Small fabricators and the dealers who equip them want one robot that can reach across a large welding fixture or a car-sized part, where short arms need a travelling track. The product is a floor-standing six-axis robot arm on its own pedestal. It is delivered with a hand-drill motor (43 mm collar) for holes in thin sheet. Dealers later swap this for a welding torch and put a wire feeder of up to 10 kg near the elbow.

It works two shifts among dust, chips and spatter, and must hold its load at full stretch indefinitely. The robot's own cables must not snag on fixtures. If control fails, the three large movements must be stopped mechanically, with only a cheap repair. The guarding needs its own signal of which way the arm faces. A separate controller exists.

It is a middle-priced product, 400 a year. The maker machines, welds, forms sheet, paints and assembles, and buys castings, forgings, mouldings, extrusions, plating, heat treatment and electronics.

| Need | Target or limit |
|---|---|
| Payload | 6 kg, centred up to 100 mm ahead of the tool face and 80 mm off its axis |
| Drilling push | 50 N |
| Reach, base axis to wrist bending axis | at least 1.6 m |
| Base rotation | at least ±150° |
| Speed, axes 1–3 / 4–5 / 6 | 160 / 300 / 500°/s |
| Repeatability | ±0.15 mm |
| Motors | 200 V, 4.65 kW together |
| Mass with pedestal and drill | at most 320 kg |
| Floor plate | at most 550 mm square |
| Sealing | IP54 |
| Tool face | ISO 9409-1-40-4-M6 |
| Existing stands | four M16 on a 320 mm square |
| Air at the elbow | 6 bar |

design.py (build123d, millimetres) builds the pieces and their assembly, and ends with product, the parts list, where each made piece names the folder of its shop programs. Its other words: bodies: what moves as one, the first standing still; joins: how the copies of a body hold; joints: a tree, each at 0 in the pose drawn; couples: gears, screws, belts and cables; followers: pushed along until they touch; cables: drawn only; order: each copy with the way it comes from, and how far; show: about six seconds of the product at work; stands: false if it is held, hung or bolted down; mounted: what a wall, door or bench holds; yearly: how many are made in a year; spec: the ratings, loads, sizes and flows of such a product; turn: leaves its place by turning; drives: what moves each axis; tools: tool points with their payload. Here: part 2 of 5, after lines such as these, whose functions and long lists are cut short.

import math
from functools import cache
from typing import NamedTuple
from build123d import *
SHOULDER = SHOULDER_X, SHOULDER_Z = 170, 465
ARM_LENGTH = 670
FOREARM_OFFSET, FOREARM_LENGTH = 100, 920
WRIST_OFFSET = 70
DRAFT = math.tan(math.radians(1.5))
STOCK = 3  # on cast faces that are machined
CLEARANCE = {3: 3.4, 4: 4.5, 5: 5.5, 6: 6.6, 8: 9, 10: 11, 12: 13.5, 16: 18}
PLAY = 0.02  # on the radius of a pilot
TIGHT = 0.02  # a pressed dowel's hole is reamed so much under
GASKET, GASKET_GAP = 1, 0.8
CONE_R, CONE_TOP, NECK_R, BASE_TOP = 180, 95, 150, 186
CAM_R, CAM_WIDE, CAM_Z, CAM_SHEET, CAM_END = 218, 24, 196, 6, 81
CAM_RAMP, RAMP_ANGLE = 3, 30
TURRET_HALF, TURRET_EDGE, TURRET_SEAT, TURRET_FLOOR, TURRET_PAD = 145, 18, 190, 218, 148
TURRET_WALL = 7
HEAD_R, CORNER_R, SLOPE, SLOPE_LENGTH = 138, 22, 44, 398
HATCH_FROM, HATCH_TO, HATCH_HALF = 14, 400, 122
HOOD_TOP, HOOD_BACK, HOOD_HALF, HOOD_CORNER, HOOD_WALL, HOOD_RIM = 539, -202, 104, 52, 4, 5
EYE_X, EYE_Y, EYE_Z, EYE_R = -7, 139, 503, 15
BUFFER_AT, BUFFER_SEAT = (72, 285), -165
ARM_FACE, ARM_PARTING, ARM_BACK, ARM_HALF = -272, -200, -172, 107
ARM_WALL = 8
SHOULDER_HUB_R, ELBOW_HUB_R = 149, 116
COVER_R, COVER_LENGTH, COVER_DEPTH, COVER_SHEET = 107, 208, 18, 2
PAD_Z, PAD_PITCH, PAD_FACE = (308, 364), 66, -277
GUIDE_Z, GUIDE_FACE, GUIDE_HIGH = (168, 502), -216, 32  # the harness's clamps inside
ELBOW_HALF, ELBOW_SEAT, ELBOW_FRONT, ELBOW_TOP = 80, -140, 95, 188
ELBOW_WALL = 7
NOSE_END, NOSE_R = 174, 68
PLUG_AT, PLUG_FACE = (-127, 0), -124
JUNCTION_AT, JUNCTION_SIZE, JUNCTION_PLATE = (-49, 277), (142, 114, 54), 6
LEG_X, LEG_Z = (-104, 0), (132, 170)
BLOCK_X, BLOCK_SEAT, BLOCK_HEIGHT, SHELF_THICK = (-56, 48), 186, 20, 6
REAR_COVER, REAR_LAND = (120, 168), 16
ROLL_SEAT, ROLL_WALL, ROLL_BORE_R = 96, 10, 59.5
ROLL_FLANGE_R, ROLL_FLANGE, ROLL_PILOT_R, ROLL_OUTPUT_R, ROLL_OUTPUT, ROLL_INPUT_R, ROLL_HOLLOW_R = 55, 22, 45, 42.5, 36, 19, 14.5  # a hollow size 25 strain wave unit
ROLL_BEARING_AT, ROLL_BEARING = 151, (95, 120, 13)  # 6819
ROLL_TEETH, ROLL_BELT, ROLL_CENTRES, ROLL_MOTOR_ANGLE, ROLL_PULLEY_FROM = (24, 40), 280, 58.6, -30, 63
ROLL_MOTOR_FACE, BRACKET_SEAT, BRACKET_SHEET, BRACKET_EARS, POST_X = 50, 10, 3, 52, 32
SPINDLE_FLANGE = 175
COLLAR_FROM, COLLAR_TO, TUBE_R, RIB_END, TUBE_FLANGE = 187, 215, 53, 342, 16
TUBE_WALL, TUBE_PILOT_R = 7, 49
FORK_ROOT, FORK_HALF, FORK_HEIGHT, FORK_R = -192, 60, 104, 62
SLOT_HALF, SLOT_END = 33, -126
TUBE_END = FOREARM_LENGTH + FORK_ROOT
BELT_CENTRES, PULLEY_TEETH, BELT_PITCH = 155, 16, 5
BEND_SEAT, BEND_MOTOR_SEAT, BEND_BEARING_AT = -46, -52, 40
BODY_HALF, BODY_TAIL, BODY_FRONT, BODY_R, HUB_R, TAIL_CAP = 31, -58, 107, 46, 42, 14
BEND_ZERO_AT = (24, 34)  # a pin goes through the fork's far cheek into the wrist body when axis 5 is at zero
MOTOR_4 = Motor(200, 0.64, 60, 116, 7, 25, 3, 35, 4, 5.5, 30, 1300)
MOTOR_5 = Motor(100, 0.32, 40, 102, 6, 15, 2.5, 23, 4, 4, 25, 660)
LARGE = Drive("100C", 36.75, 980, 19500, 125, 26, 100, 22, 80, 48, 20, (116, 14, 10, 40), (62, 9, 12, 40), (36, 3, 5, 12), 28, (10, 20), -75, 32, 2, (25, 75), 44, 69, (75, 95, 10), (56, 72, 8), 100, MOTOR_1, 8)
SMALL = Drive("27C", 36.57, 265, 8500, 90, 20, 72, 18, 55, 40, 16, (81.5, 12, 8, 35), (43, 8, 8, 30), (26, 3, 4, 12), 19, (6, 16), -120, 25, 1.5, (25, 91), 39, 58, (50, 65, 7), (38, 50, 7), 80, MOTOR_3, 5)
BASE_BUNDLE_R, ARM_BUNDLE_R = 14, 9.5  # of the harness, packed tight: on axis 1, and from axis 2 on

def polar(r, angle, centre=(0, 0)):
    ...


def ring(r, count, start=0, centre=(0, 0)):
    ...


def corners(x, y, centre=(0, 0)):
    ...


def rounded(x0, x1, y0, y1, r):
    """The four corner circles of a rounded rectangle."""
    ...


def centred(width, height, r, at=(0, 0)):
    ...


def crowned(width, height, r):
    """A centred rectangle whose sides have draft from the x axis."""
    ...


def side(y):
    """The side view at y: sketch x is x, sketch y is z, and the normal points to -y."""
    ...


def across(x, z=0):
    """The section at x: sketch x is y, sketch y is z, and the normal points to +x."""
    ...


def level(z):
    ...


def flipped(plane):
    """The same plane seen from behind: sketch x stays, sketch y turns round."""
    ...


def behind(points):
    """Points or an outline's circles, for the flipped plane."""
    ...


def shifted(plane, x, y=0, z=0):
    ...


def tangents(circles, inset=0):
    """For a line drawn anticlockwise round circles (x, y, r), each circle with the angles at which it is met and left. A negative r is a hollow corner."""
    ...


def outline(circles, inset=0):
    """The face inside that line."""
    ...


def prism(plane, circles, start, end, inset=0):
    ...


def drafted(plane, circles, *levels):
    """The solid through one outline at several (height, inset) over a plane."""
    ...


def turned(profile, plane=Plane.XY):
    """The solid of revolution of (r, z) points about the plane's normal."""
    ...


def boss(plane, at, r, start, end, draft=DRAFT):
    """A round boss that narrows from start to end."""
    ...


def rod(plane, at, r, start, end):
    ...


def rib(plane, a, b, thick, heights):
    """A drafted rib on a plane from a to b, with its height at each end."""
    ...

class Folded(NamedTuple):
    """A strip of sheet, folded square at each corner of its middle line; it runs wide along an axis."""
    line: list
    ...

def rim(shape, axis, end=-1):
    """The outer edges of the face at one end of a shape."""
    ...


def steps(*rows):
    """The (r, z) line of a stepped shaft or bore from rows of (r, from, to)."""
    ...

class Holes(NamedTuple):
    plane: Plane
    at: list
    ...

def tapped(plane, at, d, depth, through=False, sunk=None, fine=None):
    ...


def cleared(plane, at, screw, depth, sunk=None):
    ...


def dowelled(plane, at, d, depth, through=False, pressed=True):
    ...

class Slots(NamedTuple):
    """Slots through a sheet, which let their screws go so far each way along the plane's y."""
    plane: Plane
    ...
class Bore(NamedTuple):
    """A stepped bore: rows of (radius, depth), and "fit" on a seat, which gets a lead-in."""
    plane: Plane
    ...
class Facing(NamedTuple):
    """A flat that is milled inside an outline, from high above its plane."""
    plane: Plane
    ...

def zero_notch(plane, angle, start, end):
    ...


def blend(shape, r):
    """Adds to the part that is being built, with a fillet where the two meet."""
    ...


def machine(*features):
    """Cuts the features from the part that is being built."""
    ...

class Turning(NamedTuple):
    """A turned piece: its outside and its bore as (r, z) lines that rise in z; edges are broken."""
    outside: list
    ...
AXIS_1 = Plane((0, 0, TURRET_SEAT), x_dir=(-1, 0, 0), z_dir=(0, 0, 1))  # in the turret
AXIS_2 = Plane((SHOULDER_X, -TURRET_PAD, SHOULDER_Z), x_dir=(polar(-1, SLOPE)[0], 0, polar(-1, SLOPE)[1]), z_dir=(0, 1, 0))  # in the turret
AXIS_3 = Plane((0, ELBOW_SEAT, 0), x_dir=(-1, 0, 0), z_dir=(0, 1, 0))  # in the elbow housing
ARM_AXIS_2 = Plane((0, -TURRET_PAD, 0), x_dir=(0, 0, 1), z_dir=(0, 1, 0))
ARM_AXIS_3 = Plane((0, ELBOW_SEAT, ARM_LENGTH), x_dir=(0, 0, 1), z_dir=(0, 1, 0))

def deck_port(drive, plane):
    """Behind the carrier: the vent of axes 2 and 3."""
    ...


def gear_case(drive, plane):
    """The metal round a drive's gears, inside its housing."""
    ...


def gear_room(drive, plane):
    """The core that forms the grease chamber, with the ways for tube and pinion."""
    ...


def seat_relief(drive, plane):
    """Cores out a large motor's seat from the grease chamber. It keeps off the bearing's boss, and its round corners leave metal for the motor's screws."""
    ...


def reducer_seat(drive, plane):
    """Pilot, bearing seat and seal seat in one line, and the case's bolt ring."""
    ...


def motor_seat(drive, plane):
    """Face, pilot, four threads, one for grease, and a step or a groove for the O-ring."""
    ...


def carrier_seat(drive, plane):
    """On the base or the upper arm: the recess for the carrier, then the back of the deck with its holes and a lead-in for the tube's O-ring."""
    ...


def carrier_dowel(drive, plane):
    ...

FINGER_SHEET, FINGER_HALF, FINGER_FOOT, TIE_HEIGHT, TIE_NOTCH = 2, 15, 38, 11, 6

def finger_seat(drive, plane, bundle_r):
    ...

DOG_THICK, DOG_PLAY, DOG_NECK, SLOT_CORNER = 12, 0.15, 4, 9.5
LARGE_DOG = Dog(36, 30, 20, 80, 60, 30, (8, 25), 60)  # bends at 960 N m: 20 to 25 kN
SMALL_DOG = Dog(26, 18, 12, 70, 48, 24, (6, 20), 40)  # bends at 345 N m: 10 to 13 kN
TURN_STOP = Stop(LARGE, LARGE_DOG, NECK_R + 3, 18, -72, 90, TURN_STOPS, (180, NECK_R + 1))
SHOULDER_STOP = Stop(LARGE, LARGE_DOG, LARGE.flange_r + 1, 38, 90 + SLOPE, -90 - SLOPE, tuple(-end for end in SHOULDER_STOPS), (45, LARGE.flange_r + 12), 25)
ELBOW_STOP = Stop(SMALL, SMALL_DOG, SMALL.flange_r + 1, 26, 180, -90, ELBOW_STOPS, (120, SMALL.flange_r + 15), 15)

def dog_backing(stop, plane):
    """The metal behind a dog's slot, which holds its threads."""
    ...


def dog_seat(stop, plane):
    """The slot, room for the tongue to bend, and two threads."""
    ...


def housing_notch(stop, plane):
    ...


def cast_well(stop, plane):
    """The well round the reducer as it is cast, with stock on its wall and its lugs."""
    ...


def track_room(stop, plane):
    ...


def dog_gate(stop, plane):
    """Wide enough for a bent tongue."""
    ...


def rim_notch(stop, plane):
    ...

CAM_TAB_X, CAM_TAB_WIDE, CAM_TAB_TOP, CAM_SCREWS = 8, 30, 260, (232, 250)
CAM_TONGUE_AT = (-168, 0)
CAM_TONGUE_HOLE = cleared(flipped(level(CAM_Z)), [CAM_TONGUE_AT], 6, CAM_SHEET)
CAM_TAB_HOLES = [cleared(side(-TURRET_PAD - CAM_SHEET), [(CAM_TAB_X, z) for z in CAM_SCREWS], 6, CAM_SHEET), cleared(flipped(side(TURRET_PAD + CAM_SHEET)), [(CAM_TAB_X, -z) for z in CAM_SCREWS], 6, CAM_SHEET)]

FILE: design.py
def cam_track():
    with BuildSketch() as track:
        Circle(CAM_R)
        Circle(CAM_R - CAM_WIDE, mode=Mode.SUBTRACT)
        Polygon((0, 0), polar(2 * CAM_R, -CAM_END), (2 * CAM_R, 0), polar(2 * CAM_R, CAM_END), align=None, mode=Mode.SUBTRACT)
        add(outline(rounded(CAM_WIDE / 4 - CAM_R, CAM_TONGUE_AT[0] + 12, -CAM_TAB_WIDE / 2, CAM_TAB_WIDE / 2, 5)))
        with Locations(CAM_TONGUE_AT):
            Circle(CAM_TONGUE_HOLE.d / 2, mode=Mode.SUBTRACT)
    return track.sketch


def cam_tab(way):
    y, z = way * (TURRET_PAD + CAM_SHEET / 2), CAM_Z + CAM_SHEET / 2
    return Folded([(CAM_TAB_X, way * (CAM_R - CAM_WIDE / 2), z), (CAM_TAB_X, y, z), (CAM_TAB_X, y, CAM_TAB_TOP)], (way, 0, 0), CAM_TAB_WIDE, CAM_SHEET, 8)


def make_cam_ring():
    """It hangs on a tab at each side and a tongue at the back. A ramp under each end leads the roller on."""
    with BuildPart() as cam:
        extrude(level(CAM_Z) * cam_track(), CAM_SHEET)
        for way in (-1, 1):
            with BuildSketch(Plane((*polar(CAM_R - CAM_WIDE / 2, way * CAM_END), CAM_Z), x_dir=polar(1, way * CAM_END + 90), z_dir=polar(1, way * CAM_END))) as ramp:
                Polygon((0, 0), (way * CAM_RAMP / math.tan(math.radians(RAMP_ANGLE)), 0), (0, CAM_RAMP), align=None)
            extrude(ramp.sketch, CAM_WIDE, both=True, mode=Mode.SUBTRACT)
        add([cam_tab(way).solid() for way in (-1, 1)])
        machine(*CAM_TAB_HOLES)
    return cam.part


# Pressed covers and their gaskets


class Cover(NamedTuple):
    """A pressed pan with a flat rim on z = 0."""
    rim: list
    pan: list
    depth: float
    slope: float  # of the wall, from the rim
    crown: float  # the outer radius at the top of the wall
    foot: float
    screws: list
    screw: int

    def under(self, outer):
        """All that lies under its outer or its inner face."""
        t = COVER_SHEET * (not outer)
        inset, run = t * math.tan(math.radians(self.slope / 2)), (self.depth - COVER_SHEET) / math.tan(math.radians(self.slope))
        with BuildPart() as form:
            add(prism(Plane.XY, self.pan, -20, COVER_SHEET - t, -45))
            add(drafted(Plane.XY, self.pan, (COVER_SHEET - t, inset), (self.depth - t, inset + run)))
            fillet(rim(form, Axis.Z), self.crown - t)
            fillet(max((face for face in form.faces() if face.inner_wires()), key=lambda face: face.area).inner_wires()[0].edges(), self.foot + t)
        return form.part

    @property
    def holes(self):
        return cleared(level(COVER_SHEET), self.screws, self.screw, COVER_SHEET)


def oval(inset, corner):
    return [(0, 0, COVER_R - inset), *[(COVER_LENGTH - inset - corner, way * (COVER_R - inset - corner), corner) for way in (-1, 1)]]


def fork_outline(root, less=0):
    half = FORK_HEIGHT / 2 - less
    return [(0, 0, FORK_R - less), (-52, half + 30, -30), (root + 5, half - 5, 5), (root + 5, 5 - half, 5), (-52, -half - 30, -30)]


OVAL_WINDOW = oval(17, 28)
OVAL = Cover(oval(0, 45), oval(17, 28), COVER_DEPTH, 55, 9, 4, [(-99, 0), *[(x, way * y) for x, y in ((0, 99), (108, 99), (200, 56)) for way in (-1, 1)]], 5)
WRIST_COVER = Cover(fork_outline(FORK_ROOT + 1, 0.5), [(0, 0, 42), (-164, 23, 15), (-164, -23, 15)], 22, 72, 6, 3, [(-186, 0), (56, 0), *[(x, way * y) for x, y in ((-168, 46), (-84, 46), (2, 56)) for way in (-1, 1)]], 4)


def build_cover(cover):
    with BuildPart() as part:
        add(cover.under(True))
        add(cover.under(False), mode=Mode.SUBTRACT)
        add(prism(Plane.XY, cover.rim, -1, cover.depth + 1), mode=Mode.INTERSECT)
        machine(cover.holes)
    return part.part


def make_oval_cover():
    return build_cover(OVAL)


def make_wrist_cover():
    return build_cover(WRIST_COVER)


def build_gasket(edge, opening, screws, screw):
    with BuildPart() as gasket:
        with BuildSketch():
            add(edge)
            add(opening, mode=Mode.SUBTRACT)
            with Locations(screws):
                Circle(screw / 2 + 0.1, mode=Mode.SUBTRACT)
        extrude(amount=GASKET)
    return gasket.part


def make_oval_gasket():
    return build_gasket(outline(OVAL.rim, 0.5), outline(OVAL_WINDOW), OVAL.screws, 5)


def make_wrist_gasket():
    return build_gasket(outline(WRIST_COVER.rim), outline(WRIST_COVER.pan), WRIST_COVER.screws, 4)


# Turret

TURRET_OUTLINE = [(*SHOULDER, HEAD_R), (*polar(-SLOPE_LENGTH, SLOPE, polar(HEAD_R - CORNER_R, SLOPE + 90, SHOULDER)), CORNER_R), (-166, TURRET_FLOOR + CORNER_R, CORNER_R), (128, TURRET_FLOOR + 25, 25)]
# The sloping hatch: x runs down the slope from beside the shoulder, z out of the turret
HATCH = Plane(Pos(SHOULDER_X, 0, SHOULDER_Z) * Rot(0, -SLOPE, 0) * Rot(0, 0, 180) * Pos(0, 0, HEAD_R + 3))
HATCH_OUTLINE = rounded(HATCH_FROM, HATCH_TO, -HATCH_HALF, HATCH_HALF, 34)
HATCH_OPENING = rounded(HATCH_FROM + 32, HATCH_TO - 24, 26 - HATCH_HALF, HATCH_HALF - 26, 22)
HATCH_SCREWS = [(HATCH_FROM + 10, 0), (HATCH_TO - 9, 0), *[(x, way * (HATCH_HALF - 9)) for x in (62, 167, 272, 372) for way in (-1, 1)]]
HATCH_FEED_X, HATCH_FEED_BACK = HATCH_TO - 50, -26  # a pad inside, which feeds the hatch's rim from the near wall as the casting freezes
HATCH_FEED = rounded(HATCH_FEED_X - 20, HATCH_FEED_X + 20, HATCH_HALF - 8, TURRET_HALF, 5)
FAR_WINDOW = AXIS_2.offset(2 * TURRET_PAD)  # for motor 2
CAM_PAD = rounded(CAM_TAB_X - 16, CAM_TAB_X + 16, CAM_SCREWS[0] - 10, CAM_TAB_TOP + 2, 6)
MAINS_GLAND_AT = (-105, 290)
TURN_DOG_PAD = rounded(-84, -16, TURRET_SEAT + TURN_STOP.mouth - 2, TURRET_SEAT + TURN_STOP.mouth + LARGE_DOG.seat + 8, 6)  # on the far side
SHOULDER_DOG_PAD = centred(2 * LARGE_DOG.swing + 8, 26, 10, (SHOULDER_X, SHOULDER_Z + HEAD_R - 10))  # on top of the head


@cache
def turret_skin():
    with BuildPart() as skin:
        add(drafted(side(0), TURRET_OUTLINE, (-TURRET_HALF, 1.5), (0, -1.5), (TURRET_HALF, 1.5)))
        fillet(rim(skin, Axis.Y, 0) + rim(skin, Axis.Y), TURRET_EDGE)
        add(turned([(0, TURRET_SEAT - STOCK), (NECK_R - 2, TURRET_SEAT - STOCK), (NECK_R - 2, TURRET_SEAT + 9), (138, TURRET_FLOOR - 4), (134, TURRET_FLOOR + 22), (0, TURRET_FLOOR + 22)]))
        add(drafted(side(0), TURN_DOG_PAD, (-60, -2), (-TURRET_HALF - 35, 0.5)).split(TURN_STOP.slot(AXIS_1).offset(DOG_THICK + 1), Keep.BOTTOM))
        add(drafted(side(0), SHOULDER_DOG_PAD, (-12, 0.3), (0, 0), (TURRET_HALF - TURRET_EDGE, 2.6)))
        add(rod(Plane.XY, CAM_TONGUE_AT, 10, CAM_Z + CAM_SHEET - STOCK, TURRET_FLOOR + 4))
        add(drafted(HATCH, HATCH_OUTLINE, (-14, 0), (STOCK, 0)))
        add(boss(side(0), SHOULDER, LARGE.flange_r + 8, 115, TURRET_PAD + STOCK))
        add(drafted(FAR_WINDOW, OVAL.rim, (-8, -1), (STOCK, 0)))
        blend(boss(side(0), BUFFER_AT, 33, 130, -BUFFER_SEAT + STOCK), 6)
        for way in (-1, 1):
            add(drafted(side(0), CAM_PAD, (way * 125, -0.7), (way * (TURRET_PAD + STOCK), 0)))
            eye_boss = rod(Plane.XY, (EYE_X, way * EYE_Y), EYE_R, EYE_Z - 62, EYE_Z + STOCK)
            add(eye_boss.fillet(12, rim(eye_boss, Axis.Z, 0)))
    return skin.part


@cache
def turret_room():
    inner = TURRET_HALF - TURRET_WALL
    with BuildPart() as room:
        add(drafted(side(0), TURRET_OUTLINE, (-inner, TURRET_WALL + 1.5), (0, TURRET_WALL - 1.5), (inner, TURRET_WALL + 1.5)))
        fillet(rim(room, Axis.Y, 0) + rim(room, Axis.Y), TURRET_EDGE - TURRET_WALL)
        add(prism(HATCH, rounded(-10, HATCH_TO + 6, -TURRET_HALF, TURRET_HALF, 5), -15, 10), mode=Mode.SUBTRACT)
        add(prism(HATCH, HATCH_FEED, HATCH_FEED_BACK, 0), mode=Mode.SUBTRACT)
        for lump in [*gear_case(LARGE, AXIS_1), *gear_case(LARGE, AXIS_2), dog_backing(TURN_STOP, AXIS_1), dog_backing(SHOULDER_STOP, AXIS_2), prism(side(0), [(*BUFFER_AT, 16)], 130, TURRET_HALF), *[prism(side(0), CAM_PAD, way * 131, way * TURRET_HALF) for way in (-1, 1)], *[rod(Plane.XY, (EYE_X, way * EYE_Y), 14, EYE_Z - 45, EYE_Z) for way in (-1, 1)]]:
            add(lump, mode=Mode.SUBTRACT)
        for way in [prism(HATCH, HATCH_OPENING, -18, STOCK + 4), prism(FAR_WINDOW, OVAL_WINDOW, -16, STOCK + 4), *gear_room(LARGE, AXIS_1), *gear_room(LARGE, AXIS_2), seat_relief(LARGE, AXIS_1), seat_relief(LARGE, AXIS_2)]:
            add(way)
    return room.part


TURRET_SOLE = Facing(flipped(AXIS_1), [(0, 0, NECK_R)])
TURRET_CHEEK = Facing(flipped(AXIS_2), [(0, 0, LARGE.flange_r + 10)], STOCK + 1)
BUFFER_FACE = Facing(side(BUFFER_SEAT), [(*BUFFER_AT, 35)])
BUFFER_THREAD = tapped(BUFFER_FACE.plane, [BUFFER_AT], 10, 20)
CAM_FACES = [Facing(side(-TURRET_PAD), centred(40, 48, 10, (CAM_TAB_X, 242))), Facing(flipped(side(TURRET_PAD)), centred(40, 48, 10, (CAM_TAB_X, -242)))]
CAM_THREADS = [tapped(face.plane, holes.at, 6, 10) for face, holes in zip(CAM_FACES, CAM_TAB_HOLES)]
TONGUE_FACE = Facing(flipped(level(CAM_Z + CAM_SHEET)), [(*CAM_TONGUE_AT, 12)], STOCK + 1)
TONGUE_THREAD = tapped(TONGUE_FACE.plane, [CAM_TONGUE_AT], 6, 10)
FAR_FACE = Facing(FAR_WINDOW, oval(-2, 47))
FAR_THREADS = tapped(FAR_WINDOW, OVAL.screws, 5, 10, True)
MAINS_THREAD = tapped(flipped(side(TURRET_HALF)), behind([MAINS_GLAND_AT]), 16, TURRET_WALL, True, (25, 1), 1.5)
HATCH_FACE = Facing(HATCH, rounded(HATCH_FROM - 1, HATCH_TO + 1, -HATCH_HALF - 1, HATCH_HALF + 1, 35), STOCK + 0.5)
HATCH_THREADS = tapped(HATCH, HATCH_SCREWS, 5, 9)
EYE_THREADS = tapped(level(EYE_Z + STOCK), [(EYE_X, way * EYE_Y) for way in (-1, 1)], 12, 26, False, (31, STOCK))


def make_turret():
    with BuildPart() as turret:
        add(turret_skin())
        add(turret_room(), mode=Mode.SUBTRACT)
        machine(TURRET_SOLE, *reducer_seat(LARGE, AXIS_1), *motor_seat(LARGE, AXIS_1), *finger_seat(LARGE, AXIS_1, BASE_BUNDLE_R), *dog_seat(TURN_STOP, AXIS_1), housing_notch(TURN_STOP, AXIS_1))
        machine(TURRET_CHEEK, *reducer_seat(LARGE, AXIS_2), *motor_seat(LARGE, AXIS_2), *finger_seat(LARGE, AXIS_2, ARM_BUNDLE_R), *dog_seat(SHOULDER_STOP, AXIS_2), housing_notch(SHOULDER_STOP, AXIS_2))
        machine(BUFFER_FACE, BUFFER_THREAD, *CAM_FACES, *CAM_THREADS, TONGUE_FACE, TONGUE_THREAD, FAR_FACE, FAR_THREADS, MAINS_THREAD, HATCH_FACE, HATCH_THREADS, EYE_THREADS)
    return turret.part


def hood_dome(wall):
    """The turret cover's dome in the hatch's frame, or with a wall the room in it."""
    with BuildPart() as wedge:
        with BuildSketch(side(0)):
            Polygon((HOOD_BACK + wall, 200), (200, HOOD_TOP - wall), (HOOD_BACK + wall, HOOD_TOP - wall), align=None)
            fillet(vertices().sort_by_distance((HOOD_BACK, HOOD_TOP))[0], HOOD_CORNER - wall)
        extrude(amount=HOOD_HALF + 10, both=True)
    with BuildPart() as dome:
        add(HATCH.location.inverse() * wedge.part)
        with BuildSketch(across(0)):
            Polygon(*[(way * (HOOD_HALF - wall - DRAFT * z), z) for way, z in ((-1, -30), (1, -30), (1, 220), (-1, 220))], align=None)
        extrude(amount=600, both=True, mode=Mode.INTERSECT)
        flanks = [face for face in dome.faces() if abs(face.normal_at().Y) > 0.9]
        fillet([edge for face in flanks for edge in face.edges() if edge.center().Z > 10], 20 - wall)
        split(bisect_by=level(-STOCK - 1 if wall else 1))
    return dome.part


@cache
def hood_casting():
    with BuildPart() as hood:
        add(drafted(Plane.XY, HATCH_OUTLINE, (-STOCK, 0), (HOOD_RIM, 0.4)))
        blend(hood_dome(0), 2)
        add(hood_dome(HOOD_WALL), mode=Mode.SUBTRACT)
    return hood.part


HOOD_FACE = Facing(flipped(Plane.XY), HATCH_FACE.circles)
HOOD_HOLES = cleared(level(HOOD_RIM), HATCH_SCREWS, 5, HOOD_RIM, (13, 1))


def make_turret_cover():
    with BuildPart() as hood:
        add(hood_casting())
        machine(HOOD_FACE, HOOD_HOLES)
    return hood.part


def make_turret_gasket():
    return build_gasket(outline(HATCH_OUTLINE, 0.5), outline(HATCH_OPENING), HATCH_SCREWS, 5)


# Upper arm

ARM_WINDOWS = [Plane((0, ARM_FACE, z), x_dir=(0, 0, way), z_dir=(0, -1, 0)) for z, way in ((0, 1), (ARM_LENGTH, -1))]
ARM_DRIVES = [(LARGE, ARM_AXIS_2), (SMALL, ARM_AXIS_3)]
ARM_STOPS = [(SHOULDER_STOP, ARM_AXIS_2), (ELBOW_STOP, ARM_AXIS_3)]
PAD_SCREWS = [(way * PAD_PITCH / 2, z) for z in PAD_Z for way in (-1, 1)]
GUIDE_SCREWS = [(way * PAD_PITCH / 2, z) for z in GUIDE_Z for way in (-1, 1)]
LUG, LUG_FACE, LUG_THICK = rounded(-46, 46, -145, -100, 6), -269, 14  # for the transport brace


def arm_outline(swell):
    """The upper arm from the side; swell runs from 0 at the outer face to 1 where the hubs are widest."""
    low, high = [ARM_HALF + 2 + (hub - ARM_HALF - 2) * swell for hub in (SHOULDER_HUB_R, ELBOW_HUB_R)]
    waist = ARM_HALF + 1 + 1.5 * swell + 300
    return [(0, 0, low), (waist, 215, -300), (waist, 560, -300), (0, ARM_LENGTH, high), (-waist, 560, -300), (-waist, 215, -300)]


def arm_body(wall):
    """The upper arm between its outer face and its back, or with a wall the room in it."""
    # y, swell, inset
    outer = [(ARM_FACE + wall, 0, 0.5), (-254, 0.14, 0), (-236, 0.5, 0), (-218, 0.87, 0), (ARM_PARTING, 1, -0.5)]
    inner = [(ARM_PARTING, 1, -0.5), (ARM_BACK - wall, 1, 0.3)]
    with BuildPart() as body:
        for rows in (outer, inner):
            add(Solid.make_loft([(side(y) * outline(arm_outline(swell), inset + wall)).outer_wire() for y, swell, inset in rows], ruled=rows is inner))
        fillet(rim(body, Axis.Y), 12 - wall)
        fillet(rim(body, Axis.Y, 0), 3)
    return body.part


@cache
def arm_skin():
    with BuildPart() as skin:
        add(arm_body(0))
        for (stop, plane), hub in zip(ARM_STOPS, (SHOULDER_HUB_R - 2, ELBOW_HUB_R - 3)):
            blend(boss(plane, (0, 0), hub, -stop.drive.output - 2, -4), 6)
            add(cast_well(stop, plane), mode=Mode.SUBTRACT)
        add(drafted(side(0), LUG, (-LUG_FACE - LUG_THICK, 0), (-LUG_FACE, 0.4)))
        for z in PAD_Z:
            add(drafted(side(0), centred(PAD_PITCH + 36, 28, 8, (0, z)), (-ARM_FACE - 1, 0), (-PAD_FACE + STOCK, 1)))
    return skin.part


@cache
def arm_room():
    with BuildPart() as room:
        add(arm_body(ARM_WALL))
        for (drive, plane), window in zip(ARM_DRIVES, ARM_WINDOWS):
            # The floor of the well is as thick as the deck where they meet, and thins toward the rim
            back, edge = -drive.output - drive.deck, drive.flange_r + 28
            add(turned([(0, back - 1), (drive.output_r, back - 1), (edge, back + 6), (edge, 0), (0, 0)], plane), mode=Mode.SUBTRACT)
            add(boss(plane, (0, 0), drive.output_r + 1, -drive.output, -drive.output - drive.deck - STOCK), mode=Mode.SUBTRACT)
            add(prism(window, OVAL.rim, -17, 0, -6), mode=Mode.SUBTRACT)
            add(prism(window, OVAL_WINDOW, -20, STOCK + 4))
            add(boss(plane, (0, 0), drive.tube_r - STOCK, -drive.output - drive.deck - 8, 10 - drive.output))
        add([boss(side(0), at, 10, -ARM_BACK, -GUIDE_FACE + 2) for at in GUIDE_SCREWS], mode=Mode.SUBTRACT)
        add([boss(side(0), at, 10, -ARM_FACE, -ARM_FACE - 16) for at in PAD_SCREWS], mode=Mode.SUBTRACT)
    return room.part


WINDOW_THREADS = [tapped(window, OVAL.screws, 5, 10) for window in ARM_WINDOWS]
PAD_FACING = Facing(side(PAD_FACE), centred(PAD_PITCH + 40, PAD_Z[1] - PAD_Z[0] + 32, 2, (0, sum(PAD_Z) / 2)))
PAD_THREADS = tapped(side(PAD_FACE), PAD_SCREWS, 8, 21, True)
GUIDE_THREADS = tapped(side(GUIDE_FACE - 2), GUIDE_SCREWS, 8, 20, False, (22, 2))
TOOLING_THREADS = tapped(flipped(side(ARM_BACK)), behind(corners(65, 170, (0, ARM_LENGTH / 2))), 8, ARM_WALL, True)  # hold it on the mill
ARM_EARTH = tapped(carrier_seat(*ARM_DRIVES[0])[1].plane, [polar(LARGE.output_r - 6, 120)], 5, 10)
LUG_THREADS = tapped(side(LUG_FACE), [(way * 32, -130) for way in (-1, 1)], 8, LUG_THICK, True)


def make_upper_arm():
    with BuildPart() as arm:
        add(arm_skin())
        add(arm_room(), mode=Mode.SUBTRACT)
        for stop, plane in ARM_STOPS:
            add(track_room(stop, plane), mode=Mode.SUBTRACT)
            machine(*carrier_seat(stop.drive, plane), carrier_dowel(stop.drive, plane), deck_port(stop.drive, plane), dog_gate(stop, plane), rim_notch(stop, plane))
        machine(*WINDOW_THREADS, PAD_FACING, PAD_THREADS, GUIDE_THREADS, ARM_EARTH, LUG_THREADS, TOOLING_THREADS)
    return arm.part


STRIP_THICK = 4
STRIP_GROOVE = Facing(level(STRIP_THICK - 1.5), centred(20, 44, 9.5))


def make_clamp_strip():
    """A hose is tied down in its groove."""
    with BuildPart() as strip:
        with BuildSketch():
            RectangleRounded(PAD_PITCH + 26, 22, 4)
            with GridLocations(PAD_PITCH, 0, 2, 1):
                Circle(CLEARANCE[8] / 2, mode=Mode.SUBTRACT)
        extrude(amount=STRIP_THICK)
        machine(STRIP_GROOVE)
    return strip.part


# Elbow housing

ELBOW_OUTLINE = [(0, 0, 111), (ELBOW_FRONT - 30, ELBOW_TOP - 30, 30), (-112, ELBOW_TOP - 30, 30), (-182, 82, 30), (-190, -74, 32)]
ELBOW_SIDE = ELBOW_HALF - 4  # the near wall, under its pads
NOSE = across(NOSE_END, FOREARM_OFFSET)
GUSSET_Z, GUSSET_HEIGHTS = 42, (74, 55)
TOP_GUSSET = [(ELBOW_FRONT + 8, FOREARM_OFFSET + NOSE_R - 3, 2), (NOSE_END - 12, FOREARM_OFFSET + NOSE_R - 3, 2), (ELBOW_FRONT + 8, ELBOW_TOP - 4, 2)]
LEG_PADS = [centred(44, 66, 6, (x, sum(LEG_Z) / 2)) for x in LEG_X]
ROLL_MOTOR_AT = polar(ROLL_CENTRES, ROLL_MOTOR_ANGLE)
ROLL_MOTOR_Z = FOREARM_OFFSET + ROLL_MOTOR_AT[1]
BRACKET_POSTS = [(POST_X, ROLL_MOTOR_Z + way * BRACKET_EARS) for way in (-1, 1)]

POST_WEBS = [rounded(POST_X, ELBOW_FRONT + 12, BRACKET_POSTS[0][1] - 3.5, BRACKET_POSTS[0][1] + 3.5, 2), rounded(POST_X - 3.5, POST_X + 3.5, BRACKET_POSTS[1][1], ELBOW_TOP, 2)]
ELBOW_DOG_PAD = rounded(ELBOW_STOP.floor_r - 10, ELBOW_STOP.floor_r + DOG_THICK, -SMALL_DOG.swing - 2, SMALL_DOG.swing + 2, 4)
RAIL_SEAT, RAIL_POSTS = -7, [(x, FOREARM_OFFSET) for x in (-144, -44)]  # for the plugs of the wrist's leads
LEG_PAD_BACK, RAIL_RIB = 63, 14
RAIL_RIBS = [[(*at, RAIL_RIB / 2), (LEG_X[0], LEG_Z[0], RAIL_RIB / 2)] for at in RAIL_POSTS]  # inside the near wall; they feed the posts from the rear leg's pad as the casting freezes
# The back wall: x runs across it, z out of it
REAR_ANGLE = tangents(ELBOW_OUTLINE)[3][2]
REAR = Plane(side(0).from_local_coords(sum((Vector(polar(c[2], REAR_ANGLE, c)) for c in ELBOW_OUTLINE[3:]), Vector()) / 2), x_dir=(0, 1, 0), z_dir=(polar(1, REAR_ANGLE)[0], 0, polar(1, REAR_ANGLE)[1]))
REAR_OUTLINE = centred(*REAR_COVER, 8)
REAR_OPENING = centred(*[size - 2 * REAR_LAND for size in REAR_COVER], 12)
REAR_SCREWS = corners(*[(size - REAR_LAND) / 2 for size in REAR_COVER])
BLOCK_SCREWS = [(x, y) for x in BLOCK_X for y in (-34, 26)]
ELBOW_RIM = tangents(ELBOW_OUTLINE, 9.5)
ELBOW_SCREWS = behind([p for (c, met, left), (d, next_met, _) in zip(ELBOW_RIM, ELBOW_RIM[1:] + ELBOW_RIM[:1]) for p in (polar(c[2], (met + left) / 2, c), tuple((a + b) / 2 for a, b in zip(polar(c[2], left, c), polar(d[2], next_met, d))))])


@cache
def elbow_skin():
    with BuildPart() as skin:
        add(drafted(side(0), ELBOW_OUTLINE, (-ELBOW_HALF - STOCK, 1), (0, -1), (ELBOW_SIDE, 1)))
        fillet(rim(skin, Axis.Y, 0), 10)
        # Nose, with two gussets on each side and one on top
        with BuildSketch(across(ELBOW_FRONT - 16, FOREARM_OFFSET)):
            RectangleRounded(2 * ELBOW_SIDE - 3, 174, 34)
        with BuildSketch(across(NOSE_END - 10, FOREARM_OFFSET)):
            Circle(NOSE_R - 1.5)
        loft()
        add(rod(NOSE, (0, 0), NOSE_R, -36, STOCK))
        for z in (FOREARM_OFFSET - GUSSET_Z, FOREARM_OFFSET + GUSSET_Z):
            add(rib(side(0), (ELBOW_FRONT + 24, z), (NOSE_END - 3, z), 6, GUSSET_HEIGHTS))
            add(rib(flipped(side(0)), (ELBOW_FRONT + 24, -z), (NOSE_END - 3, -z), 6, GUSSET_HEIGHTS))
        add(drafted(side(0), TOP_GUSSET, (-4, 0.2), (0, 0), (4, 0.2)))
        # Hub, the boss over the pinion, and three ribs that run up to them
        blend(boss(side(0), (0, 0), 102, 60, -ELBOW_SEAT + STOCK), 6)
        add(drafted(side(0), [(*PLUG_AT, 22), (-84, 0, 47)], (60, 0), (-PLUG_FACE, 1.7)))
        wall = side(-ELBOW_SIDE + 4)
        add(rib(wall, (-204, 87), (-22, 90), 7, (2, 54)))
        add(rib(wall, (-212, -5), (PLUG_AT[0] - 12, -3), 7, (2, 34)))
        add(rib(wall, (-192, -94), (-22, -90), 7, (2, 54)))
        for pad in LEG_PADS:
            add(drafted(side(0), pad, (62, -0.6), (ELBOW_HALF + STOCK, 0)))
        add(drafted(side(0), ELBOW_DOG_PAD, (60, -1.5), (-ELBOW_SEAT - ELBOW_STOP.mouth + 3, 0)))
        # The pad for the rear cover
        wide, high = [size / 2 + 2 for size in REAR_COVER]
        add(drafted(Plane(REAR.origin, x_dir=REAR.y_dir, z_dir=REAR.x_dir), rounded(-high, high, -8, STOCK + 1.5, 3), (-wide, 1.6), (0, 0), (wide, 1.6)))
    return skin.part


@cache
def elbow_room():
    inner = ELBOW_SIDE - ELBOW_WALL
    with BuildPart() as room:
        add(drafted(side(0), ELBOW_OUTLINE, (14 - ELBOW_HALF, ELBOW_WALL + 1), (0, ELBOW_WALL - 1), (inner, ELBOW_WALL + 1)))
        fillet(rim(room, Axis.Y, 0) + rim(room, Axis.Y), 4)
        add(boss(side(0), (0, 0), 95, 60, 120))
        lumps = [*gear_case(SMALL, AXIS_3), dog_backing(ELBOW_STOP, AXIS_3), *[prism(side(0), pad, LEG_PAD_BACK, ELBOW_HALF, 3) for pad in LEG_PADS], *[prism(side(0), plan, LEG_PAD_BACK, ELBOW_HALF) for plan in RAIL_RIBS],
                 *[boss(side(0), at, 13, ELBOW_HALF, -BRACKET_SEAT - 2) for at in BRACKET_POSTS], *[prism(side(0), web, 8 - BRACKET_SEAT, ELBOW_HALF) for web in POST_WEBS],
                 *[boss(side(0), at, 8, ELBOW_HALF, -RAIL_SEAT - 2) for at in RAIL_POSTS], *[prism(side(0), centred(30, 40, 5, (x, ELBOW_TOP)), -67, 75) for x in BLOCK_X], rod(NOSE, (0, 0), NOSE_R, ROLL_SEAT - ROLL_WALL - NOSE_END, 0)]
        for lump in lumps:
            add(lump, mode=Mode.SUBTRACT)
        ways = [prism(side(0), ELBOW_OUTLINE, -60, -ELBOW_HALF - STOCK - 4, 18), *gear_room(SMALL, AXIS_3),
                rod(NOSE, (0, 0), ROLL_PILOT_R - STOCK, ROLL_PULLEY_FROM - NOSE_END, 0), rod(NOSE, (0, 0), ROLL_BORE_R - STOCK, ROLL_SEAT + STOCK - NOSE_END, STOCK + 4),
                prism(side(0), [(*PLUG_AT, 9), (-100, 0, 14)], -ELBOW_SEAT - SMALL.wheel_from, -PLUG_FACE - 12)]
        for way in ways:
            add(way)
    return room.part


ELBOW_CHEEK = Facing(flipped(AXIS_3), [(0, 0, 104)])
PLUG_THREAD = tapped(side(PLUG_FACE), [PLUG_AT], 10, 12, True, (20, 1))
SPARE_THREADS = tapped(side(-ELBOW_SIDE), [(-150, 47), (-150, -59)], 6, ELBOW_WALL, True)
LEG_FACES = [Facing(side(-ELBOW_HALF), centred(48, 70, 10, (x, sum(LEG_Z) / 2)), STOCK + 1) for x in LEG_X]
LEG_THREADS = tapped(side(-ELBOW_HALF), [(x, z) for x in LEG_X for z in LEG_Z], 8, 17, True)
ELBOW_FAR = Facing(flipped(side(ELBOW_HALF)), [(x, z, r + 1) for x, z, r in behind(ELBOW_OUTLINE)])
ELBOW_THREADS = tapped(ELBOW_FAR.plane, ELBOW_SCREWS, 5, 9)
BRACKET_THREADS = tapped(flipped(side(BRACKET_SEAT + 2)), behind(BRACKET_POSTS), 6, 16, False, (24, 2))
RAIL_THREADS = tapped(flipped(side(RAIL_SEAT + 2)), behind(RAIL_POSTS), 5, 15, False, (16, 2))
BLOCK_FACES = [Facing(level(BLOCK_SEAT), centred(34, 190, 10, (x, 0))) for x in BLOCK_X]
BLOCK_THREADS = tapped(level(BLOCK_SEAT), BLOCK_SCREWS, 8, 18, True)
NOSE_FACE = Facing(NOSE, [(0, 0, NOSE_R + 2)])
# The bearing floats in the first step, and the strain wave unit is screwed to the floor of the second
NOSE_BORE = Bore(NOSE, [(ROLL_BEARING[1] / 2, NOSE_END - ROLL_BEARING_AT + 1, "fit"), (ROLL_BORE_R, NOSE_END - ROLL_SEAT), (ROLL_PILOT_R + PLAY, NOSE_END - ROLL_SEAT + ROLL_WALL + 1, "fit")])
ROLL_THREADS = tapped(across(ROLL_SEAT, FOREARM_OFFSET), ring(51, 12, 15), 4, ROLL_WALL, True)
NOSE_NOTCH = zero_notch(NOSE, 0, NOSE_R - 3, NOSE_R + 3)
REAR_FACE = Facing(REAR, centred(REAR_COVER[0] + 8, REAR_COVER[1] + 8, 10))
REAR_WINDOW = Facing(REAR.offset(-ELBOW_WALL - 2), REAR_OPENING)
REAR_THREADS = tapped(REAR, REAR_SCREWS, 5, ELBOW_WALL + 1, True)


def make_elbow_housing():
    with BuildPart() as elbow:
        add(elbow_skin())
        add(elbow_room(), mode=Mode.SUBTRACT)
        machine(ELBOW_CHEEK, *reducer_seat(SMALL, AXIS_3), *motor_seat(SMALL, AXIS_3), *finger_seat(SMALL, AXIS_3, ARM_BUNDLE_R), *dog_seat(ELBOW_STOP, AXIS_3), housing_notch(ELBOW_STOP, AXIS_3), PLUG_THREAD, SPARE_THREADS, *LEG_FACES, LEG_THREADS)
        machine(ELBOW_FAR, ELBOW_THREADS, BRACKET_THREADS, RAIL_THREADS, *BLOCK_FACES, BLOCK_THREADS, NOSE_FACE, NOSE_BORE, ROLL_THREADS, NOSE_NOTCH, REAR_FACE, REAR_WINDOW, REAR_THREADS)
    return elbow.part


ELBOW_COVER_DEPTH, AIR_OUTLET_AT = 25, (-172, 50)


def elbow_dome(wall):
    """The elbow cover's dome, or with a wall the room in it."""
    dome = drafted(Plane.XY, behind(ELBOW_OUTLINE), (-STOCK - 1 if wall else 1, 16.5 + wall), (ELBOW_COVER_DEPTH - wall, 18.5 + wall))
    return dome.fillet(8 - wall, rim(dome, Axis.Z))


@cache
def elbow_cover_casting():
    with BuildPart() as cover:
        add(drafted(Plane.XY, behind(ELBOW_OUTLINE), (-STOCK, 1), (HOOD_RIM, 1.4)))
        blend(elbow_dome(0), 2)
        add(elbow_dome(HOOD_WALL), mode=Mode.SUBTRACT)
    return cover.part


ELBOW_COVER_FACE = Facing(flipped(Plane.XY), ELBOW_OUTLINE)
ELBOW_COVER_HOLES = cleared(level(HOOD_RIM), ELBOW_SCREWS, 5, HOOD_RIM, (11, 1))
AIR_OUTLET_THREAD = tapped(level(ELBOW_COVER_DEPTH), [AIR_OUTLET_AT], 10, HOOD_WALL, True, (20, 0.5), 1)


def make_elbow_cover():
    with BuildPart() as cover:
        add(elbow_cover_casting())
        machine(ELBOW_COVER_FACE, ELBOW_COVER_HOLES, AIR_OUTLET_THREAD)
    return cover.part


def make_elbow_gasket():
    return build_gasket(outline(behind(ELBOW_OUTLINE), 1.5), outline(behind(ELBOW_OUTLINE), 18), ELBOW_SCREWS, 5)


REAR_HOLES = cleared(level(COVER_SHEET), REAR_SCREWS, 5, COVER_SHEET)


def make_rear_cover():
    with BuildPart() as cover:
        extrude(outline(REAR_OUTLINE), COVER_SHEET, dir=(0, 0, 1))
        machine(REAR_HOLES)
    return cover.part


def make_rear_gasket():
    return build_gasket(outline(REAR_OUTLINE, 0.5), outline(REAR_OPENING), REAR_SCREWS, 5)


# What carries the junction box

JUNCTION = shifted(side(-ELBOW_HALF - JUNCTION_PLATE), *JUNCTION_AT)
JUNCTION_THREADS = tapped(level(JUNCTION_PLATE), corners(48, 36, JUNCTION_AT), 4, JUNCTION_PLATE, True)
BLOCK_SIZE = (30, 110)
SHELF = rounded(-200, 90, -76, 56, 8)
SHELF_EARTH = tapped(level(SHELF_THICK), [(-92, 26)], 5, SHELF_THICK, True)


def make_junction_plate():
    with BuildPart() as plate:
        with BuildSketch():
            add(outline(centred(JUNCTION_SIZE[0], JUNCTION_SIZE[1] - 4, 4, JUNCTION_AT)))
            for x in LEG_X:
                add(outline(rounded(x - 20, x + 20, LEG_Z[0] - 12, JUNCTION_AT[1] - 44, 3)))
            with Locations(LEG_THREADS.at):
                Circle(CLEARANCE[8] / 2, mode=Mode.SUBTRACT)
        extrude(amount=JUNCTION_PLATE)
        machine(JUNCTION_THREADS)
    return plate.part


def make_shelf():
    """Its four free holes take a wire feeder, where the arm welds."""
    with BuildPart() as shelf:
        with BuildSketch():
            add(outline(SHELF))
            with Locations(BLOCK_SCREWS + corners(35, 45, (-150, -10))):
                Circle(CLEARANCE[8] / 2, mode=Mode.SUBTRACT)
        extrude(amount=SHELF_THICK)
        machine(SHELF_EARTH)
    return shelf.part


BLOCK_HOLES = cleared(level(BLOCK_HEIGHT), [(0, y) for x, y in BLOCK_SCREWS[:2]], 8, BLOCK_HEIGHT)


def make_shelf_block():
    with BuildPart() as block:
        Box(*BLOCK_SIZE, BLOCK_HEIGHT, align=(Align.CENTER, Align.CENTER, Align.MIN))
        machine(BLOCK_HOLES)
    return block.part


# Axis 4: a belt drives the input of a hollow strain wave unit, whose output carries the spindle. The turned pieces have z along the forearm.

JOURNAL_R, SPINDLE_SEAT, SPINDLE_FLOOR, ROLL_TUBE_R = ROLL_BEARING[0] / 2, ROLL_SEAT + ROLL_OUTPUT, 8, 13
SPINDLE_FROM, FLOOR_END, BEARING_END = SPINDLE_SEAT - 4, SPINDLE_SEAT + SPINDLE_FLOOR, ROLL_BEARING_AT + ROLL_BEARING[2]
SPINDLE_GROOVE = (45.75, ROLL_BEARING_AT - 3.15, ROLL_BEARING_AT)  # DIN 471, 95 x 3
COLLAR_SCREWS = ring(60.5, 8, 22.5)
SPINDLE_THREADS = tapped(flipped(level(SPINDLE_FLANGE)), COLLAR_SCREWS, 6, COLLAR_FROM - SPINDLE_FLANGE, True)
COLLAR_DOWEL = dowelled(SPINDLE_THREADS.plane, [(-60.5, 0)], 6, COLLAR_FROM - SPINDLE_FLANGE, True)
SPINDLE_NOTCH = zero_notch(SPINDLE_THREADS.plane, 0, NOSE_R - 3, NOSE_R + 3)
SPINDLE_HOLES = cleared(flipped(level(SPINDLE_SEAT)), ring(38.5, 8, 22.5), 4, SPINDLE_FLOOR)
SPINDLE_DOWEL = dowelled(SPINDLE_HOLES.plane, [(38.5, 0)], 4, SPINDLE_FLOOR, True)
ROLL_TUBE_FROM = ROLL_PULLEY_FROM - 5
ROLL_TUBE = Turning(steps((ROLL_TUBE_R - 0.5, ROLL_TUBE_FROM, SPINDLE_SEAT), (ROLL_TUBE_R, SPINDLE_SEAT, FLOOR_END), (ROLL_TUBE_R + 3, FLOOR_END, FLOOR_END + 3)), steps((ROLL_TUBE_R - 3, ROLL_TUBE_FROM, FLOOR_END + 3)), 0.8)


def spindle_blank(stock=0):
    journal = [(JOURNAL_R + stock, SPINDLE_FROM, SPINDLE_GROOVE[1]), SPINDLE_GROOVE, (JOURNAL_R + stock, ROLL_BEARING_AT, BEARING_END)]
    return Turning(steps(*journal, (JOURNAL_R + 3.5, BEARING_END, SPINDLE_FLANGE), (NOSE_R, SPINDLE_FLANGE, COLLAR_FROM), (TUBE_PILOT_R - PLAY, COLLAR_FROM, COLLAR_FROM + 3)),
                   steps((ROLL_OUTPUT_R + PLAY, SPINDLE_FROM, SPINDLE_SEAT), (ROLL_TUBE_R - TIGHT, SPINDLE_SEAT, FLOOR_END), (JOURNAL_R - 4.5, FLOOR_END, COLLAR_FROM + 3)))


def make_spindle():
    """A cup: its floor is screwed to the unit's output, and the forearm to its flange."""
    with BuildPart() as spindle:
        add(spindle_blank().solid())
        machine(SPINDLE_HOLES, SPINDLE_DOWEL, SPINDLE_THREADS, COLLAR_DOWEL, SPINDLE_NOTCH)
    return spindle.part


def make_roll_guard_tube():
    """Pressed into the spindle; it keeps the wrist's leads off the unit's fast input."""
    with BuildPart() as tube:
        add(ROLL_TUBE.solid())
    return tube.part


ROLL_MOTOR_SEAT = shifted(across(ROLL_MOTOR_FACE, FOREARM_OFFSET), *ROLL_MOTOR_AT)
BRACKET_CORNER = ROLL_MOTOR_FACE + BRACKET_SHEET / 2, BRACKET_SEAT + BRACKET_SHEET / 2
BRACKET = Folded([(x, y, ROLL_MOTOR_Z) for x, y in ((POST_X - 13, BRACKET_CORNER[1]), BRACKET_CORNER, (BRACKET_CORNER[0], ROLL_MOTOR_AT[0] + MOTOR_4.frame / 2 + 3))], (0, 0, 1), 2 * BRACKET_EARS + 32, BRACKET_SHEET, BRACKET_SHEET)
BRACKET_HOLES = [Holes(ROLL_MOTOR_SEAT.offset(BRACKET_SHEET), [(0, 0)], 2 * MOTOR_4.pilot_r + 0.3, BRACKET_SHEET), Slots(flipped(side(BRACKET_SEAT + BRACKET_SHEET)), behind(BRACKET_POSTS), CLEARANCE[6], BRACKET_SHEET, 6)]
ROLL_MOTOR_THREADS = tapped(ROLL_MOTOR_SEAT.offset(BRACKET_SHEET), ring(MOTOR_4.bolt_r, 4, 45), MOTOR_4.bolt, BRACKET_SHEET, True)


def make_roll_motor_bracket():
    """Its slots let the belt be tensioned."""
    with BuildPart() as bracket:
        add(BRACKET.solid())
        machine(*BRACKET_HOLES, ROLL_MOTOR_THREADS)
    return bracket.part


# The wrist's four leads are plugged on a rail in the elbow housing, in line with axis 4, and tied to its end
LEAD_R, WRIST_BUNDLE_R = 2, 4.85
INLINE_R, INLINE_X, INLINE_LENGTH = 7.5, -94, 80  # a mated pair of M12 plugs, which pass the guard tubes and the belt one after the other
RAIL = flipped(shifted(side(RAIL_SEAT), 0, FOREARM_OFFSET))
RAIL_TIES = (INLINE_X - 22, INLINE_X + 22, -18)
RAIL_HOLES = cleared(level(FINGER_SHEET), [(x, 0) for x, z in RAIL_POSTS], 5, FINGER_SHEET)


def make_plug_rail():
    with BuildPart() as rail:
        with BuildSketch():
            add(outline(rounded(RAIL_POSTS[0][0] - 10, RAIL_TIES[2] + 8, -FINGER_HALF, FINGER_HALF, 3)))
            with Locations([(x, way * FINGER_HALF) for x in RAIL_TIES for way in (-1, 1)]):
                Circle(TIE_NOTCH / 2, mode=Mode.SUBTRACT)
        extrude(amount=FINGER_SHEET)
        machine(RAIL_HOLES)
    return rail.part


# Forearm tube

COLLAR_SEAT, TUBE_SEAT = COLLAR_TO - 2, TUBE_END - TUBE_FLANGE
TUBE_SCREWS, TUBE_DOWEL_AT = corners(46, 40), (52, 22)
COLLAR_SPOT, TUBE_SPOT = (40, 74.5), (63, 86)  # back spot faces: the cutter's diameter, and how far its axis is from the tube's

ANCHOR_X, ANCHOR_SEAT, ANCHOR_Y, ANCHOR_SCREWS = 545, 41, 27, 13  # a flat inside the far wall, for the clamp of the wrist's leads
ANCHOR_HOLES = cleared(flipped(side(TUBE_R)), [(ANCHOR_X, way * ANCHOR_SCREWS) for way in (-1, 1)], 5, TUBE_R - ANCHOR_SEAT, (9.5, 6))


@cache
def forearm_skin():
    with BuildPart() as skin:
        add(turned([(0, COLLAR_FROM - STOCK), (NOSE_R, COLLAR_FROM - STOCK), (NOSE_R, COLLAR_TO), (TUBE_R + 3, COLLAR_TO + 2), (TUBE_R + 1, COLLAR_TO + 6), (TUBE_R, RIB_END), (TUBE_R, TUBE_END), (0, TUBE_END)], across(0)))
        # The flange widens out of the tube
        flare = turned([(0, TUBE_SEAT - 8), (TUBE_R - 1, TUBE_SEAT - 8), (82, TUBE_SEAT - 2), (82, TUBE_END + STOCK), (0, TUBE_END + STOCK)], across(0))
        add(prism(across(0), crowned(2 * FORK_HALF, FORK_HEIGHT + 5, 12), TUBE_SEAT - 9, TUBE_END + STOCK) & flare)
        for k in range(4):
            add(rib(Plane.XY.rotated((90 * k, 0, 0)).offset(TUBE_R - 6), (COLLAR_TO - 4, 0), (RIB_END + 8, 0), 8, (NOSE_R - TUBE_R + 5.5, 5.5)))
    return skin.part


def forearm_room():
    with BuildPart() as room:
        add(rod(across(0), (0, 0), TUBE_R - TUBE_WALL, COLLAR_FROM - STOCK - 4, TUBE_END + STOCK + 4))
        add(drafted(flipped(side(ANCHOR_SEAT)), centred(22, 60, 2, (ANCHOR_X, 0)), (0, 0), (6, -6)), mode=Mode.SUBTRACT)
    return room.part


def spot_centres(screws, spot):
    return [polar(spot[1], math.degrees(math.atan2(y, x))) for x, y in screws]


COLLAR_FACE = Facing(flipped(across(COLLAR_FROM)), [(0, 0, NOSE_R + 2)])
COLLAR_BORE = Bore(COLLAR_FACE.plane, [(TUBE_PILOT_R, 4, "fit")])
COLLAR_HOLES = cleared(COLLAR_FACE.plane, COLLAR_SCREWS, 6, COLLAR_SEAT - COLLAR_FROM)
TUBE_FACE = Facing(across(TUBE_END), centred(2 * FORK_HALF + 6, FORK_HEIGHT + 9, 2))
TUBE_BORE = Bore(TUBE_FACE.plane, [(TUBE_PILOT_R, 4, "fit")])
TUBE_HOLES = cleared(TUBE_FACE.plane, TUBE_SCREWS, 6, TUBE_FLANGE)
TUBE_DOWELS = [dowelled(COLLAR_FACE.plane, COLLAR_DOWEL.at, 6, 7, pressed=False), dowelled(TUBE_FACE.plane, [TUBE_DOWEL_AT], 6, 7, pressed=False)]


def make_forearm_tube():
    with BuildPart() as tube:
        add(forearm_skin())
        add(forearm_room(), mode=Mode.SUBTRACT)
        add([rod(across(0), at, COLLAR_SPOT[0] / 2, COLLAR_SEAT, COLLAR_SEAT + 8) for at in spot_centres(COLLAR_SCREWS, COLLAR_SPOT)], mode=Mode.SUBTRACT)
        add([rod(across(0), at, TUBE_SPOT[0] / 2, TUBE_SEAT - 8, TUBE_SEAT) for at in spot_centres(TUBE_SCREWS, TUBE_SPOT)], mode=Mode.SUBTRACT)
        machine(COLLAR_FACE, COLLAR_BORE, COLLAR_HOLES, TUBE_FACE, TUBE_BORE, TUBE_HOLES, *TUBE_DOWELS, ANCHOR_HOLES)
    return tube.part


# Fork; its origin is on axis 5

FORK_OUTLINE = fork_outline(FORK_ROOT - 3 - STOCK)
BEND_MOTOR_AT = (-BELT_CENTRES, 0)
BEND_BEARING = SMALL.bearing
BEND_FLANGE_R, BEND_PILOT_R, BEND_OUTPUT_R, BEND_OUTPUT = 39.5, 31.5, 24, 18  # a size 17 strain wave unit
BEND = flipped(side(BEND_SEAT))
SLOT = rounded(SLOT_END, FORK_R + 20, -SLOT_HALF, SLOT_HALF, 6)


@cache
def fork_skin():
    with BuildPart() as skin:
        add(drafted(side(0), FORK_OUTLINE, (-FORK_HALF - STOCK, 0), (0, -1.5), (FORK_HALF + STOCK, 0)))
        for way in (-1, 1):
            add(drafted(side(0), rounded(SLOT_END + 4, -52, -34, 34, 12), (way * (SLOT_HALF + 7), 1), (way * (FORK_HALF + STOCK + 1), 0)), mode=Mode.SUBTRACT)
    return skin.part


@cache
def fork_room():
    """The cores: the slot with both bores, and the motor's room with the cable way."""
    with BuildPart() as room:
        add(prism(Plane.XY, SLOT, -FORK_R - 6, FORK_R + 6))
        add(rod(side(0), (0, 0), BEND_BEARING[1] / 2 - 6, -FORK_HALF - STOCK - 4, FORK_HALF + STOCK + 4))
        add(prism(side(0), centred(46, 68, 6, BEND_MOTOR_AT), -FORK_HALF - STOCK - 4, 42))
        add(prism(side(0), centred(45, 50, 4, BEND_MOTOR_AT), 30, FORK_HALF + STOCK + 4))
        add(rod(across(0), (0, 0), 33, FORK_ROOT - 10, -BELT_CENTRES - 15))
    return room.part


FORK_SIDES = [Facing(plane, rounded(FORK_ROOT - 8, FORK_R + 2, -FORK_R - 2, FORK_R + 2, 2)) for plane in (side(-FORK_HALF), flipped(side(FORK_HALF)))]
FORK_THREADS = [tapped(face.plane, WRIST_COVER.screws, 4, 9) for face in FORK_SIDES]
BEND_BORE = Bore(side(-FORK_HALF), [(BEND_FLANGE_R + 1, FORK_HALF + BEND_SEAT), (BEND_PILOT_R + PLAY, FORK_HALF - SLOT_HALF + 1, "fit")])
BEND_THREADS = tapped(side(BEND_SEAT), ring(35.5, 6, 30), 4, -BEND_SEAT - SLOT_HALF, True)
TRUNNION_BORE = Bore(FORK_SIDES[1].plane, [(BEND_BEARING[1] / 2, FORK_HALF - SLOT_HALF + 1, "fit")])  # the bearing floats in it, and the unit's pilot is bored through it
PLATE_RECESS = Facing(side(BEND_MOTOR_SEAT), centred(50, 80, 6.5, BEND_MOTOR_AT))
PLATE_THREADS = tapped(PLATE_RECESS.plane, [(-BELT_CENTRES, way * 29) for way in (-1, 1)], 4, -BEND_MOTOR_SEAT - 42, True)
FORK_SPIGOT = Facing(flipped(across(FORK_ROOT - 3)), centred(2 * FORK_HALF + 10, FORK_HEIGHT + 8, 2))
FORK_ROOT_THREADS = tapped(flipped(across(FORK_ROOT)), TUBE_SCREWS, 6, 16)
FORK_DOWEL = dowelled(FORK_ROOT_THREADS.plane, behind([TUBE_DOWEL_AT]), 6, 10)
WRIST_PLUG_THREADS = tapped(FORK_SPIGOT.plane, ring(39.5, 2, 90), 3, 9)
FORK_ZERO = Holes(FORK_SIDES[1].plane, behind([BEND_ZERO_AT]), 6, FORK_HALF - SLOT_HALF, "ream")


def make_fork():
    with BuildPart() as fork:
        add(fork_skin())
        add(fork_room(), mode=Mode.SUBTRACT)
        with BuildSketch(FORK_ROOT_THREADS.plane):
            Rectangle(150, 150)
            Circle(TUBE_PILOT_R - PLAY, mode=Mode.SUBTRACT)
        extrude(amount=12, mode=Mode.SUBTRACT)
        machine(*FORK_SIDES, *FORK_THREADS, BEND_BORE, BEND_THREADS, TRUNNION_BORE, PLATE_RECESS, PLATE_THREADS, FORK_SPIGOT, FORK_ROOT_THREADS, FORK_DOWEL, WRIST_PLUG_THREADS, FORK_ZERO)
    return fork.part


BEND_PLATE_THICK = 4
SMALL_MOTOR_SCREWS = ring(MOTOR_5.bolt_r, 2, 45)
BEND_PLATE_THREADS = tapped(level(BEND_PLATE_THICK), SMALL_MOTOR_SCREWS, 4, BEND_PLATE_THICK, True)


def make_bend_motor_plate():
    """Its slots let the belt be tensioned."""
    with BuildPart() as plate:
        with BuildSketch():
            RectangleRounded(45, 76, 6)
            Circle(MOTOR_5.pilot_r + 0.1, mode=Mode.SUBTRACT)
            with Locations([(0, z) for x, z in PLATE_THREADS.at]):
                SlotOverall(CLEARANCE[4] + 4, CLEARANCE[4], mode=Mode.SUBTRACT)
        extrude(amount=BEND_PLATE_THICK)
        machine(BEND_PLATE_THREADS)
    return plate.part


# The trunnion has z along axis 5, outward on the far side
TRUNNION_R, TRUNNION_PILOT_R, TRUNNION_BORE_R, TRUNNION_END = BEND_BEARING[0] / 2, 11, 7, 52
CIRCLIP_AT = BEND_BEARING_AT + BEND_BEARING[2]
CIRCLIP_GROOVE = (23.5, CIRCLIP_AT, CIRCLIP_AT + 2.15)  # DIN 471, 50 x 2
TRUNNION = Turning(steps((TRUNNION_PILOT_R - PLAY, BODY_HALF - 5, BODY_HALF), (TRUNNION_R + 2.5, BODY_HALF, BEND_BEARING_AT), (TRUNNION_R, BEND_BEARING_AT, CIRCLIP_AT), CIRCLIP_GROOVE, (TRUNNION_R, CIRCLIP_GROOVE[2], TRUNNION_END)),
                   steps((TRUNNION_BORE_R, BODY_HALF - 5, TRUNNION_END)), 0.3)
TRUNNION_THREAD = tapped(flipped(level(BODY_HALF - 5)), [(0, 0)], 16, 9, fine=1.5)  # for the gland that grips motor 6's leads
TRUNNION_HOLES = cleared(level(TRUNNION_END), ring(19, 3, 30), 4, TRUNNION_END - BODY_HALF)


def make_trunnion():
    with BuildPart() as trunnion:
        add(TRUNNION.solid())
        machine(TRUNNION_HOLES, TRUNNION_THREAD)
    return trunnion.part


# Wrist body; its origin is on axis 5, and x runs along axis 6

BODY_SECTION = [(17.5, -20, 12), (17.5, 20, 12), (0, 20.6, 12), (-17.5, 20, 12), (-17.5, -20, 12), (0, -20.6, 12)]
BODY_HUB = [(0, 0, HUB_R - 1), (56, 24, -17), (50, 54, 8), (-44, 52, 8)]
TWIST_PILOT_R, TWIST_FLANGE, TWIST_BOLT_R = 36, 14, 41  # a size 20 strain wave unit
TWIST = across(BODY_FRONT, WRIST_OFFSET)
HUB_ROOM = 19


@cache
def wrist_skin():
    with BuildPart() as skin:
        add(prism(across(0, WRIST_OFFSET), BODY_SECTION, BODY_TAIL - STOCK, 86))
        blend(turned([(0, 58), (27, 58), (BODY_R, 88), (BODY_R, BODY_FRONT + STOCK), (0, BODY_FRONT + STOCK)], across(0, WRIST_OFFSET)), 6)
        hub = drafted(side(0), BODY_HUB, (2.5 - BODY_HALF, 0), (0, -1), (BODY_HALF - 2.5, 0))
        blend(hub.fillet(4, rim(hub, Axis.Y, 0) + rim(hub, Axis.Y)), 3)
        for way in (-1, 1):
            add(boss(side(0), (0, 0), 32, way * 20, way * (BODY_HALF + STOCK)))
    return skin.part
